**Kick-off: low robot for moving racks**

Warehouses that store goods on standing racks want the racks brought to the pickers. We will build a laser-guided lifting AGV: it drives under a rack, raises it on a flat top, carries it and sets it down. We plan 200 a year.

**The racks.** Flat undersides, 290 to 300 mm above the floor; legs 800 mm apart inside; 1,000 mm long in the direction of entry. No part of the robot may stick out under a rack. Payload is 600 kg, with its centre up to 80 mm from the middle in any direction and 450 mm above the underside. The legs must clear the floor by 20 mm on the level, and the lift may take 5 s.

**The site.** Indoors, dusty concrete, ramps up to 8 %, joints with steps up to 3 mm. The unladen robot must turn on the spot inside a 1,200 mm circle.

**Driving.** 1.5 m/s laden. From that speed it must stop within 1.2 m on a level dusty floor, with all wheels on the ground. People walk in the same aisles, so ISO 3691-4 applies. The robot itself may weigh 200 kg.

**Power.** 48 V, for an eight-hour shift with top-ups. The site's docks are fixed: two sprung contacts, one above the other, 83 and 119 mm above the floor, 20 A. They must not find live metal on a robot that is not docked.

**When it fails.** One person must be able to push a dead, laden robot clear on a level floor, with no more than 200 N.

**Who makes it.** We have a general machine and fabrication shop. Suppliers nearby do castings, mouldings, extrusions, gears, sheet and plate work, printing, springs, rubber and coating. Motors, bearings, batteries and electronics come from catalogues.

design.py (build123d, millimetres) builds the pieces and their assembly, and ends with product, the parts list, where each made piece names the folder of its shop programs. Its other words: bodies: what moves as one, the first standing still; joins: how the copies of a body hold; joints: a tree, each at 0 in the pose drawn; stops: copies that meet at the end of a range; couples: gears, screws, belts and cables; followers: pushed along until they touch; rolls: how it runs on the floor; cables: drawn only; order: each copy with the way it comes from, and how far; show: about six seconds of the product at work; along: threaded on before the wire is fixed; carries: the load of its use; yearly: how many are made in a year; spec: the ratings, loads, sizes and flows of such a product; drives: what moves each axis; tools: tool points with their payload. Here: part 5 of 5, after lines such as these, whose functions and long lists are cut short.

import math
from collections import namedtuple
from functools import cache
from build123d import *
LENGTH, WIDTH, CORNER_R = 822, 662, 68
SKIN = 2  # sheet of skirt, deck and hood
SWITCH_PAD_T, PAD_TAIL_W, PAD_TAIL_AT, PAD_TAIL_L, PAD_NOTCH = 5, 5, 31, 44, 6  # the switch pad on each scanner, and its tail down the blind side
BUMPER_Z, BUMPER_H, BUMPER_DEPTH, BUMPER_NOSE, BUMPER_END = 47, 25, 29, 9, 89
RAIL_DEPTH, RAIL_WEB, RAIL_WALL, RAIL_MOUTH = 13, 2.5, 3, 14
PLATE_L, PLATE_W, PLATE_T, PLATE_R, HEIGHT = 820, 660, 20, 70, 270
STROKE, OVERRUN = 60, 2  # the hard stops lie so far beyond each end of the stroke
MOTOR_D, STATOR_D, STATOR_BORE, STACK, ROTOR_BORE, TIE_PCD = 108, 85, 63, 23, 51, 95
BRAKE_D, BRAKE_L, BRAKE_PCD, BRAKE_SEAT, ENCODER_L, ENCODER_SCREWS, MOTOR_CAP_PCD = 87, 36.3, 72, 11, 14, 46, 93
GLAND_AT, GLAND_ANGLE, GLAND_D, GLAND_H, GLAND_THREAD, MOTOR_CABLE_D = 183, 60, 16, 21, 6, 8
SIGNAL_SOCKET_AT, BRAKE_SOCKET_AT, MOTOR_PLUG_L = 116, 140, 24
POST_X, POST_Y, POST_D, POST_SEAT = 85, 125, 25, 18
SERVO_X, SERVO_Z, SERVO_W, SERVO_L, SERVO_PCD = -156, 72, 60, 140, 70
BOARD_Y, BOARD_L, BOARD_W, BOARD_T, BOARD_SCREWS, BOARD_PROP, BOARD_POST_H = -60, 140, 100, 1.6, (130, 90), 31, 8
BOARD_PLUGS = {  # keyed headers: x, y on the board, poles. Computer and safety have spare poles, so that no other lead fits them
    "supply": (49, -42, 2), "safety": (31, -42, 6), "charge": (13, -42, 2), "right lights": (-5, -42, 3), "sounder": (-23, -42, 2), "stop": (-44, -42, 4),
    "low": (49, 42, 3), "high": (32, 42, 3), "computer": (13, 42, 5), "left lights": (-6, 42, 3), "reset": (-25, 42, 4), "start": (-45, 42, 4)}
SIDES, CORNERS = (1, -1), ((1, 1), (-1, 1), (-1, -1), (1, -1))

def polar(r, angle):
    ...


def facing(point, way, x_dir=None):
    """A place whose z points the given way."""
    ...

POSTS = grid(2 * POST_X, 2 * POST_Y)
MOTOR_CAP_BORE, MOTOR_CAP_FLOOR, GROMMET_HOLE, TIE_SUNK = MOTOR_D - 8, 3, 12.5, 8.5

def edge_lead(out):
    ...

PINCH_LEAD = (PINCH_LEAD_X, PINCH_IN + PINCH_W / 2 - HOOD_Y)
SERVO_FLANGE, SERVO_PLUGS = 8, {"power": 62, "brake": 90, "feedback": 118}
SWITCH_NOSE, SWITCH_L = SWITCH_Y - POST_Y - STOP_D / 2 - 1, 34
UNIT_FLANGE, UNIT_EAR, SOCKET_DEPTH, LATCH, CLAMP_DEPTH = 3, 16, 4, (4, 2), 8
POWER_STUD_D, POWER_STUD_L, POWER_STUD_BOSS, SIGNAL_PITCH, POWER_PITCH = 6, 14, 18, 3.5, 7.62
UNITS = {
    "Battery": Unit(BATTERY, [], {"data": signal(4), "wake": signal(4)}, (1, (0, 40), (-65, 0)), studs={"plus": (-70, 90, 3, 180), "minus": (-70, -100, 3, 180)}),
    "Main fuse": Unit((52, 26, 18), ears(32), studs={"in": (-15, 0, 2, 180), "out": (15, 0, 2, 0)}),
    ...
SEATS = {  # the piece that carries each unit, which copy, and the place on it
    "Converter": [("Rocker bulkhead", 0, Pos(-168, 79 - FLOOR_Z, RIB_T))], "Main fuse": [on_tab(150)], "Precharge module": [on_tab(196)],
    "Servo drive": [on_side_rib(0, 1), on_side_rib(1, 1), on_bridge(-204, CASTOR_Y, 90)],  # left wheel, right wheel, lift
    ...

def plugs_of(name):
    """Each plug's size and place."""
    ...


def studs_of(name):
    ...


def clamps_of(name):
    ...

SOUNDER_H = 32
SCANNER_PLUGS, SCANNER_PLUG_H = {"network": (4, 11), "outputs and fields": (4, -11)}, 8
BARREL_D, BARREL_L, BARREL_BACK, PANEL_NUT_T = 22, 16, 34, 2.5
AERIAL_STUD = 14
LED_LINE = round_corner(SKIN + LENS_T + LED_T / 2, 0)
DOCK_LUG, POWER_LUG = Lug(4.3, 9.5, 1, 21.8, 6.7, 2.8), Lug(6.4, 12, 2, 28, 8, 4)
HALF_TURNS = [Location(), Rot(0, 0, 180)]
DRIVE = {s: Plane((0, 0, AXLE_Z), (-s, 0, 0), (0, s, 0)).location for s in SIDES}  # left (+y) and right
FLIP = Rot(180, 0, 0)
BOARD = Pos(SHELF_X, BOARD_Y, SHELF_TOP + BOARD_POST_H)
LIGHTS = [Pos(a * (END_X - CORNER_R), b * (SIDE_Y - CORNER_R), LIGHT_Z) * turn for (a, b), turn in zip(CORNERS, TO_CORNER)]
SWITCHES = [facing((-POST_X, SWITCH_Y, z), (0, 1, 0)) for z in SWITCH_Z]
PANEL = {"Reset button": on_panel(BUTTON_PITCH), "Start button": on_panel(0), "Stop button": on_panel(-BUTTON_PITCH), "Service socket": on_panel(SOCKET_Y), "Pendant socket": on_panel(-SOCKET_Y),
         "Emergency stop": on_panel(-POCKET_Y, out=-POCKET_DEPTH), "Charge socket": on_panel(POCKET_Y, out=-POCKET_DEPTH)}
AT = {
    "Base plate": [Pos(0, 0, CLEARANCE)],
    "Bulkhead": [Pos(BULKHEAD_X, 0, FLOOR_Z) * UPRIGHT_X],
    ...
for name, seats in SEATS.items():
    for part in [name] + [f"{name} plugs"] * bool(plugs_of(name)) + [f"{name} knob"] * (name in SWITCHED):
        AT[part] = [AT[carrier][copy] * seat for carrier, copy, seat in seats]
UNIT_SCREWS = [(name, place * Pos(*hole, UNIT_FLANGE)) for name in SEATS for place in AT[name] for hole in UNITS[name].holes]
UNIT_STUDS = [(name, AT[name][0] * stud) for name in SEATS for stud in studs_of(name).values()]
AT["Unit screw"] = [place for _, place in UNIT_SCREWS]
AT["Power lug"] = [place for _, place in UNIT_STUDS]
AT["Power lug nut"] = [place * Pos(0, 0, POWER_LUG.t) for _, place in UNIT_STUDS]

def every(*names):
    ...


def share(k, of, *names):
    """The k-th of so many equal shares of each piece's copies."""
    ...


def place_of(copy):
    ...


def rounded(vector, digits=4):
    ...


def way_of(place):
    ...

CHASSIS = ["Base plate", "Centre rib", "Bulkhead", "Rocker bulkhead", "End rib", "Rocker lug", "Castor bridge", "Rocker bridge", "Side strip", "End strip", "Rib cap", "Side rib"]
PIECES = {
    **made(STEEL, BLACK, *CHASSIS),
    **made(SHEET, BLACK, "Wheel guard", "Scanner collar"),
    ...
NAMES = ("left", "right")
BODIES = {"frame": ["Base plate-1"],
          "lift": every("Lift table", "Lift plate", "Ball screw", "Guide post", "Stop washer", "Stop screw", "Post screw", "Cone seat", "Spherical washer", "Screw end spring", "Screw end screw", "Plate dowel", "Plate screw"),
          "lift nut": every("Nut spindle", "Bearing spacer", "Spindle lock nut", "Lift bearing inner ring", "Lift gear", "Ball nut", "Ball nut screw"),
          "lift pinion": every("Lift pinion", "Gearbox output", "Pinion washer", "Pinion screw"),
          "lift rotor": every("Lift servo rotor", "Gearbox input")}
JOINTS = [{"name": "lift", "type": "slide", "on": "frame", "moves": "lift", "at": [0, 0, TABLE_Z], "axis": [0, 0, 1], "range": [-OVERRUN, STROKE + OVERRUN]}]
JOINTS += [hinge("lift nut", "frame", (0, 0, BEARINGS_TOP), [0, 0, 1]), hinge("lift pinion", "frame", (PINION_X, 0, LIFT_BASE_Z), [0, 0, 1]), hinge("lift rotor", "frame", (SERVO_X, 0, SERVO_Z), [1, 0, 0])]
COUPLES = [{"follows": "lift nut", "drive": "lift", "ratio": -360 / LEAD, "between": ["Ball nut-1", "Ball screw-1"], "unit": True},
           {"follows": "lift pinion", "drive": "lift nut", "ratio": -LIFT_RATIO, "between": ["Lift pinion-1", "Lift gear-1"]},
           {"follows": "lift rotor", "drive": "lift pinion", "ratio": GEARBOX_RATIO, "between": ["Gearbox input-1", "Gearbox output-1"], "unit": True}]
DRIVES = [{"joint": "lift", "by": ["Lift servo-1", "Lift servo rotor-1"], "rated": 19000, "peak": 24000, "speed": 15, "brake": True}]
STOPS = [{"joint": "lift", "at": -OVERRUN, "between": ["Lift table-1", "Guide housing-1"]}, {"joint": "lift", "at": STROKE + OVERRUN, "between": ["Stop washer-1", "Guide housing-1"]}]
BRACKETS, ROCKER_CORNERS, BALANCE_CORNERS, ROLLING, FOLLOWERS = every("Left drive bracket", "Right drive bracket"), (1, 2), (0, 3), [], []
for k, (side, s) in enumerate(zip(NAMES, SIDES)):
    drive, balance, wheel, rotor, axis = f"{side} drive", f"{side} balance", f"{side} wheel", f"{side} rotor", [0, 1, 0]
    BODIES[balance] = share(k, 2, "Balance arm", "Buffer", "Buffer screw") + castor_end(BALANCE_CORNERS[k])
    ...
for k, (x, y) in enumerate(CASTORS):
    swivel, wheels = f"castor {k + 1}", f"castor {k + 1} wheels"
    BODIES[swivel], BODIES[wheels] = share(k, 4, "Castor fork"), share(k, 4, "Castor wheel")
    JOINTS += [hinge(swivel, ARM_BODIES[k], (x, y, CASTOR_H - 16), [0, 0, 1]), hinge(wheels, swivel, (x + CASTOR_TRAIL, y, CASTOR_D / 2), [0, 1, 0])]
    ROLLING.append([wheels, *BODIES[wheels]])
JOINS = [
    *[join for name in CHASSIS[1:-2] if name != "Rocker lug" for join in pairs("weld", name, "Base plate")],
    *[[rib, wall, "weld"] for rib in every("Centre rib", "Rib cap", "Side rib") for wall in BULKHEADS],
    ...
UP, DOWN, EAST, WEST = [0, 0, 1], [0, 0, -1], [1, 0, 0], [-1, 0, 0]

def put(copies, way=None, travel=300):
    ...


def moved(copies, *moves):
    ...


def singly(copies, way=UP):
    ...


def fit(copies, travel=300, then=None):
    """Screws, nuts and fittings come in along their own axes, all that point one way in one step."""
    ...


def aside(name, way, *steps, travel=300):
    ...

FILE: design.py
def pivot_and_castor(k):
    """What each of the four arms gets."""
    def mine(*names):
        return share(k, 4, *names)

    return [*fit(mine("Pivot bush")), put(mine("Rocker pin"), [0, -CORNERS[k][1], 0]), *fit(mine("Pivot washer"), 80), *fit(mine("Pivot circlip"), 80),
            *aside(f"pad {k + 1}", UP, put(mine("Castor pad")), put(mine("Pad dowel"), DOWN)), put(mine("Arm screw"), DOWN),
            put(mine("Castor plate", "Castor fork", "Castor wheel"), DOWN), put(mine("Castor screw"), DOWN)]


def balance_arm(k):
    return [put(share(k, 2, "Balance arm")), *pivot_and_castor(BALANCE_CORNERS[k]), put(share(k, 2, "Buffer"), DOWN), put(share(k, 2, "Buffer screw"), UP)]


def rocker(k):
    """Motor, reducer, wheel, pivot and castor, built up on one drive bracket."""
    side, out, back = NAMES[k], [0, SIDES[k], 0], [0, -SIDES[k], 0]

    def mine(*names):
        return share(k, 2, *names)

    def wheel_bearing(n):
        return share(2 * k + n, 4, "Wheel bearing inner ring", "Wheel bearing outer ring", "Wheel bearing balls")

    # The hub is closed before it goes on the bracket. Both wheel bearings are pressed by their outer rings, with the ring gear's other end on the anvil; their inner rings slide on.
    hub = [
        put(mine("Planet carrier")), put(mine("Carrier needle bearing", "Carrier dowel"), back), put(mine("Cap dowel"), out),
        *aside(f"{side} ring", out, put(mine("Ring gear")), put(wheel_bearing(0), back)),
        put(mine("Planet pinion"), out), put(wheel_bearing(1), out), put(mine("Hub shim"), out),
        *aside(f"{side} hub cap", out, put(mine("Hub cap")), put(mine("Cap needle bearing"), back)), put(mine("Hub screw"), out)]
    return [
        put([BRACKETS[k]]), *pivot_and_castor(ROCKER_CORNERS[k]), *aside(f"{side} hub", out, *hub),
        put(mine("Carrier screw"), back), *fit(mine("Planet key"), 3, back), put(mine("Planet wheel"), back), put(mine("Planet circlip"), back),
        *aside(f"{side} flange", back, put(mine("Motor flange")), put(mine("Shaft seal"), out)),
        *aside(f"{side} rotor", back, put(mine("Rotor shaft")), put(mine("Magnet ring"), back), put(mine("Front bearing inner ring", "Front bearing outer ring"), out),
               put(mine("Rear bearing inner ring", "Rear bearing outer ring"), back), *fit(mine("Brake key"), 60)),
        *aside(f"{side} stator", back, put(mine("Motor housing")), put(mine("Stator", "Stator windings"), back), *fit(mine("Motor gland"))),
        *[put(mine(*names), back) for names in (["Wave spring"], ["End shield"], ["Tie bolt"], ["Brake", "Brake disc"], ["Brake screw"], ["Encoder", "Encoder disc"], ["Encoder screw"])],
        *aside(f"{side} motor cap", back, put(mine("Motor cap")), put(mine("Cap grommet"), back), *fit(mine("Signal socket", "Brake socket"))), put(mine("Motor cap screw"), back),
        *aside(f"{side} wheel", out, put(mine("Wheel rim")), {"put": mine("Tyre"), "in_place": "poured"}), put(mine("Rim screw"), out)]  # the tread is formed on the rim, in its mould


def guide(k):
    return [put(share(k, 4, "Guide housing")), put(share(2 * k, 8, "Guide bush"), DOWN), put(share(2 * k + 1, 8, "Guide bush"), UP), put(share(k, 4, "Post wiper"), UP)]


def lift_bearing(k):
    return share(k, 2, "Lift bearing inner ring", "Lift bearing outer ring", "Lift bearing balls")


def from_above(*names):
    return [put(every(name), UP) for name in names]


def mounted(*names):
    """Each unit goes on square to its seat, and gets its screws, lugs and nuts."""
    steps = []
    for name in names:
        parts = [part for part in (name, f"{name} plugs", f"{name} knob") if part in AT]
        for k, place in enumerate(AT[name]):
            copies, way = share(k, len(AT[name]), *parts), way_of(place)
            steps.append(put(copies, UP) if way == UP else moved(copies, (way, 45), (UP, 300)))
        for piece, places in (("Unit screw", UNIT_SCREWS), ("Power lug", UNIT_STUDS), ("Power lug nut", UNIT_STUDS)):
            steps += fit([copy for copy, (unit, _) in zip(every(piece), places) if unit == name], 45, UP)
    return steps


EARLY_UNITS, LATE_UNITS = list(SEATS)[:6], list(SEATS)[6:]  # before the lift goes in, and after
SKIRT = [
    put(["Charging skirt-1"]), put(["Control skirt-1"], WEST, 500), *from_above("Side flange", "End flange"),
    *[step for k in (0, 1) for step in ({"group": f"pocket {k + 1}", "steps": [put(share(k, 2, "Pocket tube")), put(share(k, 2, "Pocket back"), EAST)]}, put([f"@pocket {k + 1}"], DOWN))],
]
FITTINGS = [
    put(every("Light lens"), DOWN), put(every("Light strip"), DOWN),
    *[put(every(name, *[f"{name} {part}" for part in ("light", "cap", "head") if f"{name} {part}" in AT]), WEST) for name in PANEL], put(every("Aerial"), WEST),
    *fit(every("Panel nut", "Aerial nut"), 45, UP),
    *aside("charging block", EAST, put(["Charging block-1"]), *[put(every(name), EAST) for name in ("Contact bar", "Bar screw", "Terminal screw")], *[put(every(name), WEST) for name in ("Terminal washer", "Terminal nut")]),
    put(every("Block washer"), EAST), put(every("Block screw"), EAST), *[step for name in ("Block nut", "Cable lug", "Lug nut") for step in fit(every(name), 40, UP)],
]
ORDER = [
    put(["Base plate-1"]), *from_above(*CHASSIS[1:]),
    *from_above("Wheel guard", "Wheel guard screw", "Cable tray"), *fit(every("Cable tray screw")), *from_above("Screw cover", "Screw cover screw", "Switch bracket", "Switch bracket screw"),
    *fit(every("Lift switch"), 30, UP), *fit(every("Switch back nut"), 25, UP), *fit(every("Switch front nut"), 25, UP), *mounted(*EARLY_UNITS), *from_above("Lift dowel", "Lift shim"),
    *aside("lift base", UP, put(["Lift base-1"]), put(every("Gearbox", "Gearbox output", "Gearbox input"), DOWN), *from_above("Gearbox screw")), *from_above("Lift bolt"),
    moved(every("Lift servo", "Lift servo rotor"), (WEST, 45), (UP, 300)), *fit(every("Servo screw"), 150, UP),
    *aside("lift spindle", UP, put(["Bearing housing-1"]), put(lift_bearing(0), UP), put(lift_bearing(1), UP), *from_above("Clamp ring", "Nut spindle"), *singly(every("Bearing spacer", "Spindle lock nut"), DOWN)),
    *from_above("Housing screw", "Lift pinion", "Pinion washer", "Pinion screw", "Lift gear"), put(every("Ball nut", "Ball screw"), UP), *from_above("Ball nut screw"),
    *[step for k in range(4) for step in aside(f"guide {k + 1}", UP, *guide(k))],
    *from_above("Guide screw", "Guard standoff"), *aside("gear guard", UP, put(["Gear guard-1"]), *singly(every("Guard wall"), DOWN)),
    *from_above("Gear guard screw", "Cone seat", "Spherical washer"),
    *aside("table", UP, put(["Lift table-1"]), put(every("Guide post"), DOWN), *from_above("Post screw", "Plate dowel")), *from_above("Screw end spring", "Screw end screw"),
    *[moved([washer], (WEST if x > 0 else EAST, POST_X), (DOWN, 300)) for washer, (x, _) in zip(every("Stop washer"), POSTS)], put(every("Stop screw"), DOWN),
    *[step for k, side in enumerate(NAMES) for step in [*aside(f"{side} balance arm", DOWN, *balance_arm(k)), put(share(BALANCE_CORNERS[k], 4, "Pivot screw"), DOWN)]],
    *[step for k, side in enumerate(NAMES) for step in [*aside(f"{side} rocker", DOWN, *rocker(k)), put(share(ROCKER_CORNERS[k], 4, "Pivot screw"), DOWN)]],
    *from_above("Sounder", "Sounder screw"), *aside("shelf", UP, put(["Control shelf-1"]), put(every("Computer nut", "Board nut"), DOWN)),
    *from_above("Shelf screw", "Board standoff", "IO board", "Board screw"),
    *[step for k, bracket in enumerate(every("Scanner bracket")) for step in aside(
        f"scanner {k + 1}", UP, put([bracket]), put(share(k, 2, "Scanner"), UP), *fit(share(k, 2, "Scanner screw")), put(share(k, 2, "Switch pad"), UP))],
    *from_above("Scanner foot screw"), *mounted(*LATE_UNITS), *aside("strap", UP, put(["Battery strap-1"]), put(every("Battery pad"), DOWN)), *from_above("Strap screw"),
    *aside("skirt", UP, *SKIRT, *FITTINGS), put(every("Side shim", "End shim"), DOWN),
    put(["Bumper rail-1"], EAST, 400), put(["Bumper rail-2"], WEST, 400), *fit(every("Rail screw", "Lead grommet")),
    put(["Safety edge-1"], EAST, 400), put(["Safety edge-2"], WEST, 400),
    *[put([copy], rounded(Plane(place_of(copy)).x_dir)) for copy in every("Left bumper cap", "Right bumper cap")], *fit(every("Bumper cap screw")),
    *aside("deck", UP, put(["Deck-1"]), *singly(every("Hood wall", "Hood top", "Switch strip"))), *from_above("Deck screw", "Scanner collar", "Collar screw", "Lift plate", "Plate screw"),
]

# ---- Cables
BEND = 3.5  # radius, in cable diameters
RED, BLUE, GREY, POWER, DATA, YELLOW = "red pvc", "blue pvc", "grey pvc", "orange pvc", "green pvc", "yellow pvc"


def barrel(place, size):
    """Where a cable leaves a lug."""
    return place * facing((size.length, 0, size.rise), (1, 0, 0))


def plug(unit, name, copy=0, pole=0):
    """Where a cable leaves a unit's plug, stud or box clamp; a single core leaves from its own pole."""
    if name in UNITS[unit].studs:
        return barrel(AT[unit][copy] * studs_of(unit)[name], POWER_LUG)
    if name in UNITS[unit].clamps:
        return AT[unit][copy] * clamps_of(unit)[name][1] * Pos(0, 0, -CLAMP_DEPTH)
    (_, _, height), place = plugs_of(unit)[name]
    return AT[unit][copy] * place * Pos(pole * POWER_PITCH / 2, 0, height)


def header(name):
    return BOARD * Pos(*BOARD_PLUGS[name][:2], BOARD_T)


def behind(place, depth=BARREL_BACK):
    return place * Pos(0, 0, -depth) * FLIP


def scanner(name, copy):
    return behind(AT["Scanner"][copy] * Pos(SCANNER_PLUGS[name]), SCANNER_PLUG_H)


def switch_pad(copy):
    return behind(AT["Switch pad"][copy] * Pos(-PAD_TAIL_AT, 0), PAD_TAIL_L)


def lift_motor(name):
    return AT["Lift servo"][0] * facing((-SERVO_W / 2 - 12, 0, SERVO_PLUGS[name]), (-1, 0, 0))


def motor_gland(copy):
    return AT["Motor gland"][copy] * Pos(0, 0, GLAND_H)


def motor_socket(name, copy):
    return AT[name][copy] * Pos(0, 0, MOTOR_PLUG_L)


def start_button(contact):
    return behind(PANEL["Start button"] * Pos(3 * contact, 0))


def lug(copy):
    return barrel(AT["Cable lug"][copy], DOCK_LUG)


def light(corner, on_side):
    return LIGHTS[corner] * (facing((*LED_LINE[0], 0), (-1, 0, 0)) if on_side else facing((*LED_LINE[-1], 0), (0, -1, 0)))


def edge(copy):
    return behind(HALF_TURNS[copy] * edge_lead(RAIL_DEPTH), 0)


def lead(d, finish, start, end, legs, first="frame", rest="frame"):
    """A cable from plug to plug. Each leg names the coordinates that change, a bare letter going level with the far plug.
    Where the first plug is on another body, the cable hangs free through its first bend."""
    corners = [start.position]
    for leg in filter(None, legs.split(", ")):
        corner = list(corners[-1])
        for word in leg.split():
            k = "xyz".index(word[0])
            corner[k] = float(word[1:]) if word[1:] else tuple(end.position)[k]
        corners.append(Vector(corner))
    corners.append(end.position)
    ways = [(b - a).normalized() for a, b in zip(corners, corners[1:])]
    points = [(first, corners[0], ways[0])]
    for corner, come, go in list(zip(corners[1:], ways, ways[1:]))[first != rest:]:
        half = math.radians(come.get_angle(go)) / 2
        reach, inward = BEND * d * math.tan(half), (go - come).normalized() * BEND * d * (1 / math.cos(half) - 1)
        points += [(rest, corner - come * reach, come), (rest, corner + inward, (come + go).normalized()), (rest, corner + go * reach, go)]
    points.append((rest, corners[-1], ways[-1]))
    return {"d": d, "finish": finish, "through": [[body, rounded(point, 2), rounded(way)] for body, point, way in points]}


def motor_leads(k):
    """Inside a wheel motor: windings out through the gland, brake and encoder each to its own socket."""
    s, body, wall = SIDES[k], f"{NAMES[k]} drive", MOTOR_CAP_BORE / 2

    def at(x, y, station):
        return DRIVE[s] * Pos(x, y, station)

    return [lead(MOTOR_CABLE_D, POWER, motor_gland(k), at(*polar(STATOR_D / 2 - 2.2, GLAND_ANGLE), GLAND_AT), "", body, body),
            lead(2, GREY, at(0, wall, BRAKE_SOCKET_AT), at(0, BRAKE_D / 2, BRAKE_SOCKET_AT), "", body, body),
            lead(1.8, DATA, at(0, wall, SIGNAL_SOCKET_AT), at(0, 18, SIGNAL_SOCKET_AT), "", body, body)]

# The start button's second contact wakes the battery; holding the stop button has the computer put it to sleep.
# 48 V: battery (30 Ah, 60 A) - main fuse 60 A - isolator - distribution block, on 10 mm2; from there through the contactor and back to the fused outlets for the three servo drives
#   and the brake chopper, and unswitched to those for the converter and for charging, on pairs of 2.5 mm2. The isolator cuts all of it. No pole is tied to the frame.
# Charging, 20 A: two outlets with fuses of 25 A - the shrouded socket, or the charge relay and the contact bars, which are dead until it has docked.
# 24 V: converter (8 A) - brake module (2 A), reserve battery's charger (0.1 A) and IO board (2.8 A, fuse 4 A). The board feeds the computer (and on its Ethernet lead the
#   switch and the radio), the safety controller (and by it the scanners, the contactor's coil and the drives' logic), the charge relay's coil, lift switches, lit buttons,
#   light strips and sounder, and makes its own 5 V and 3.3 V.
# Left wheel, right wheel (16 A, 36 A peak) and lift (10 A) each have a servo drive (20 A, 60 A peak), a motor cable of 3 x 2.5 mm2 (the lift's 1.5 mm2) and an encoder
#   cable. The STO lead brings each drive both STO channels and 24 V for its logic, so that no stop loses its position, and takes back its call for the brake.
#   CAN runs from the computer through the lift, left and right drives.
# Stop circuit, two channels throughout: emergency stop, both safety edges, both scanners, the pads on them and the hood's switch strip go to the safety controller. On a trip it cuts STO at
#   all three drives and opens both switches of the brake module. Only that module feeds the brakes (0.8, 0.8 and 0.3 A), so they close in 0.03 s at any speed.
#   The chopper burns what the motors feed back. The emergency stop also drops the contactor; a reset needs its mirror contact, and the precharge module fills the drives'
#   capacitors before it lets the contactor close.
# Fields: the controller reads both wheels' encoders, picks the scanners' field by speed and direction, and trips above that field's speed. With 0.13 s of delay the robot
#   stops in 1.02 m from 1.5 m/s (field 1.4 m), in 0.33 m from the 0.5 m/s that it keeps on ramps (0.7 m), and in 72 mm from 0.3 m/s between a rack's legs (0.25 m ahead).
#   Only the last 100 mm to the dock go without a field, at 0.05 m/s: a safety edge then stops it in 0.05 s and 3.5 mm, of its 9 of travel.
#   The lift runs only at standstill with the field round the deck clear. A hand above that field is pressed on the switch strip or a scanner's pad, which stop the plate within 1 mm.
# To push a dead robot clear, the release switch puts the reserve battery on both wheel brakes (for an hour), and its third contact holds the drives in STO; it then rolls with 45 N empty, 160 N laden.
# Cables are tied to the trays and to each other; the ties are left out
CABLES = [
    # 48 V
    lead(6, RED, plug("Battery", "plus"), plug("Main fuse", "in"), "x, z"),
    lead(6, RED, plug("Main fuse", "out"), plug("Isolator", "in"), "y-144, x188, x218 z, x254, y"),
    lead(6, RED, plug("Isolator", "out"), plug("Distribution block", "plus"), "x388, y"),
    lead(6, BLUE, plug("Battery", "minus"), plug("Distribution block", "minus"), "x158, y-152, x374, y-204, y-244 z, y"),
    lead(6, RED, plug("Distribution block", "to contactor"), plug("Contactor", "in"), "y"),
    lead(6, RED, plug("Contactor", "out"), plug("Distribution block", "switched"), "x"),
    lead(7, POWER, plug("Distribution block", "left"), plug("Servo drive", "supply", 0), "z212, y24, y52 z, y84, x"),
    lead(7, POWER, plug("Distribution block", "right"), plug("Servo drive", "supply", 1), "z212, x-176, z144, y-138, x, z"),
    lead(7, POWER, plug("Distribution block", "lift"), plug("Servo drive", "supply", 2), "z220, y, x"),
    lead(7, POWER, plug("Distribution block", "chopper"), plug("Brake chopper", "link"), "z214, x270, y-144, x214, x170 z, x"),
    lead(5, POWER, plug("Distribution block", "converter"), plug("Converter", "supply"), "z216, x-178, z136, y, x-84, z"),
    lead(4, POWER, plug("Distribution block", "precharge"), plug("Precharge module", "buses"), "z, y-172, x156, z166, y, x106, z"),
    # charging
    lead(7, POWER, plug("Distribution block", "dock"), plug("Charge relay", "supply"), "z222, y-150, x y-98, y"),
    lead(5, RED, lug(0), plug("Charge relay", "dock", pole=1), "y144, x298, z218, y, x"),
    lead(5, BLUE, lug(1), plug("Charge relay", "dock", pole=-1), "y144, z130, x304, z212, y, x"),
    lead(7, POWER, behind(PANEL["Charge socket"]), plug("Distribution block", "socket"), "x-238, y260, z218, x184, y-160, z160, x, z210, y"),
    # motors and encoders
    lead(MOTOR_CABLE_D, POWER, motor_gland(0), plug("Servo drive", "motor", 0), "x-51 z164, x-116, z220, x-28, x2 y z", "left drive"),
    lead(MOTOR_CABLE_D, POWER, motor_gland(1), plug("Servo drive", "motor", 1), "x51 z164, x116, z220, x28, x-2 y z", "right drive"),
    lead(5, DATA, motor_socket("Signal socket", 0), plug("Servo drive", "feedback", 0), "z, x", "left drive"),
    lead(5, DATA, motor_socket("Signal socket", 1), plug("Servo drive", "feedback", 1), "z, x", "right drive"),
    lead(7, POWER, lift_motor("power"), plug("Servo drive", "motor", 2), "y118, x-362, z, x"),
    lead(5, DATA, lift_motor("feedback"), plug("Servo drive", "feedback", 2), "y118, z108, x-182, z192, x, y"),
    *motor_leads(0), *motor_leads(1),
    # brakes
    lead(4, GREY, motor_socket("Brake socket", 0), plug("Brake module", "left"), "z196, x-52, y192, z156, x-170, z186, y226, x, y", "left drive"),
    lead(4, GREY, motor_socket("Brake socket", 1), plug("Brake module", "right"), "z196, x52, y-102, x-130, z134, x-162, y182, x, z186, y", "right drive"),
    lead(4, GREY, lift_motor("brake"), plug("Brake module", "lift"), "y58, z116, x-360, y112, z186, y, x"),
    lead(4, GREY, plug("Converter", "brakes"), plug("Brake module", "supply"), "x-94, z126, x-186, y124, x-384, y, z186, x"),
    lead(4, GREY, plug("Converter", "reserve"), plug("Reserve battery", "charge"), "x-92, z126, y-148, x-40, z212, x180, y156, x y176, y"),
    lead(4, GREY, plug("Reserve battery", "release"), plug("Release switch", "reserve"), "z212, x270, x280 y, x296, z"),
    lead(4, GREY, plug("Release switch", "brakes"), plug("Brake module", "release"), "x170, y254, z216, x-236, z186, x-270, x-284 y, x"),
    # 24 V and signals
    lead(5, GREY, plug("Converter", "board"), header("supply"), "x-92, y-210, x-156, z166, y, x"),
    lead(4, GREY, header("computer"), plug("Computer", "board"), "z162, x z184, z204, y"),
    lead(4, GREY, header("safety"), plug("Safety controller", "board"), "z196, x-296, y, x"),
    lead(4, GREY, header("charge"), plug("Charge relay", "coil"), "z186, y100, x168, z, y146, x"),
    lead(4, GREY, header("sounder"), AT["Sounder"][0] * Pos(0, 0, SOUNDER_H), "z162, x, z122, y"),
    lead(4, GREY, header("start"), start_button(1), "z, x-346, x-370 y"),
    lead(4, GREY, start_button(-1), plug("Battery", "wake"), "x-302, y-26, x-156, z116, y-84, x144, y-54, z192, x, z222, y"),
    lead(4, GREY, header("stop"), behind(PANEL["Stop button"]), "z, y"),
    lead(4, GREY, header("reset"), behind(PANEL["Reset button"]), "z, y16, x-330, x-362 y"),
    lead(4, GREY, header("low"), SWITCHES[0] * Pos(0, 0, SWITCH_L - SWITCH_NOSE), "z162, y22, x-156, y206, z, x"),
    lead(4, GREY, header("high"), SWITCHES[1] * Pos(0, 0, SWITCH_L - SWITCH_NOSE), "z164, x-156, z134, y164, y188 z, y208, x"),
    lead(4, GREY, header("left lights"), light(1, False), "z184, x-366, y202, x, z"),
    lead(4, GREY, light(1, True), light(0, True), "x-288, z172, x264, x296 z"),
    lead(4, GREY, header("right lights"), light(2, False), "z168, y-216, x-354, x-384 z, x"),
    lead(4, GREY, light(2, True), light(3, True), "x-268, z172, x264, x296 z"),
    # stop circuit: inputs
    lead(4, YELLOW, behind(PANEL["Emergency stop"]), plug("Safety controller", "emergency stop"), "x, z198, y"),
    lead(4, YELLOW, edge(0), plug("Safety controller", "far edge"), "y292, z168, y322, x-164, y182, z138, y-158, x-240, z196, y-206, x y-222, y"),
    lead(4, YELLOW, edge(1), plug("Safety controller", "near edge"), "y-304, z196, x-190, x-214 y, x"),
    lead(4, YELLOW, behind(AT["Switch strip"][0] * Pos(PINCH_LEAD), 2 * SKIN), plug("Safety controller", "switch strip"), "z200, y-242, x-240, x-250 y, x"),
    lead(3, YELLOW, switch_pad(0), plug("Safety controller", "far pad"), "z182, x290, z212, x176, x160 z220, x-262, y, z194, x"),
    lead(3, YELLOW, switch_pad(1), plug("Safety controller", "near pad"), "z180, y-230, x, z202, y"),
    lead(4, YELLOW, scanner("outputs and fields", 0), plug("Safety controller", "far scanner"), "z128, y300, x170, y260, z212, x-204, z162, y24, z196, y, x"),
    lead(4, YELLOW, scanner("outputs and fields", 1), plug("Safety controller", "near scanner"), "z150, y-318, x, z196, y"),
    lead(4, YELLOW, plug("Servo drive", "encoder out", 0), plug("Safety controller", "left encoder"), "y148, z170, x-158, z210, x-240, y-186, y-204 z202, y, x"),
    lead(4, YELLOW, plug("Servo drive", "encoder out", 1), plug("Safety controller", "right encoder"), "y-138, x, y"),
    lead(4, YELLOW, plug("Contactor", "mirror"), plug("Safety controller", "mirror"), "x144, z222, y-218, x-164, z188, y-252, y-270 z196, y, x"),
    # stop circuit: outputs
    lead(4, YELLOW, plug("Safety controller", "left sto"), plug("Servo drive", "sto", 0), "z202, x-240, y20, z168, x-158, y154, x, z"),
    lead(4, YELLOW, plug("Safety controller", "right sto"), plug("Servo drive", "sto", 1), "z196, x-170, z158, y-186, x, y-156, z"),
    lead(4, YELLOW, plug("Safety controller", "lift sto"), plug("Servo drive", "sto", 2), "z204, y16, x y38, y"),
    lead(4, YELLOW, plug("Safety controller", "brakes"), plug("Brake module", "safety"), "z222, y236, z192, x, y"),
    lead(4, YELLOW, plug("Safety controller", "contactor"), plug("Precharge module", "control"), "z210, y100, x-204, x-180 z, x104, y"),
    lead(4, YELLOW, plug("Precharge module", "coil"), plug("Contactor", "coil"), "x104, y-34, x150, z, y"),
    # CAN, Ethernet and aerials
    lead(4, DATA, plug("Computer", "drives"), plug("Servo drive", "bus in", 2), "z198, y, x"),
    lead(4, DATA, plug("Servo drive", "bus out", 2), plug("Servo drive", "bus in", 0), "z196, y192, x-28, z, y158, x"),
    lead(4, DATA, plug("Servo drive", "bus out", 0), plug("Servo drive", "bus in", 1), "y156, x124, z136, y-156, z, x"),
    lead(4, DATA, plug("Battery", "data"), plug("Computer", "battery"), "z222, y102, z192, x, y"),
    lead(4, DATA, behind(PANEL["Pendant socket"]), plug("Computer", "pendant"), "x, z192, y"),
    lead(4, DATA, plug("Computer", "network"), plug("Network switch", "computer"), "z198, y72, x y100, y"),
    lead(4, DATA, behind(PANEL["Service socket"]), plug("Network switch", "service"), "x, z192, y"),
    lead(4, DATA, scanner("network", 0), plug("Network switch", "far scanner"), "z144, y318, x292, x260 z, x-248, y, z202, x"),
    lead(4, DATA, scanner("network", 1), plug("Network switch", "near scanner"), "z150, x-302, y-226, z222, x-272, y, z192, x z178"),
    lead(4, DATA, plug("Radio", "network"), plug("Network switch", "radio"), "y156, x, y"),
    lead(2.8, "black pvc", plug("Radio", "near aerial"), behind(AT["Aerial"][0], AERIAL_STUD), "y166, z128, x-372, y, z"),
    lead(2.8, "black pvc", plug("Radio", "far aerial"), behind(AT["Aerial"][1], AERIAL_STUD), "y166, x-160, z214, y144, x-244, y, z"),
]

product = {
    "name": "Laser-guided lifting AGV",
    "yearly": 200,
    "pieces": PIECES,
    "bodies": BODIES,
    "joins": JOINS,
    "joints": JOINTS,
    "stops": STOPS,
    "couples": COUPLES,
    "followers": FOLLOWERS,
    "drives": DRIVES,
    "tools": [{"on": "Lift plate-1", "at": [0, 0, HEIGHT], "payload_kg": 600}],
    "rolls": {"along": WEST, "wheels": ROLLING},
    "carries": [{"on": ["Lift plate-1"], "newtons": 5890}],
    "cables": CABLES,
    "order": ORDER,
    "show": [{"move": {"roll": 450}, "seconds": 1.5}, {"light": True, "move": {"lift": STROKE}, "seconds": 1.8}, {"move": {"roll": 0}, "seconds": 1.5}, {"move": {"lift": 0}, "seconds": 1.5}],
    "spec": {"size": [LENGTH + 2 * BUMPER_DEPTH, WIDTH + 2 * BUMPER_DEPTH, HEIGHT], "grams": 195000, "volts": 48, "run_hours": 8},
}
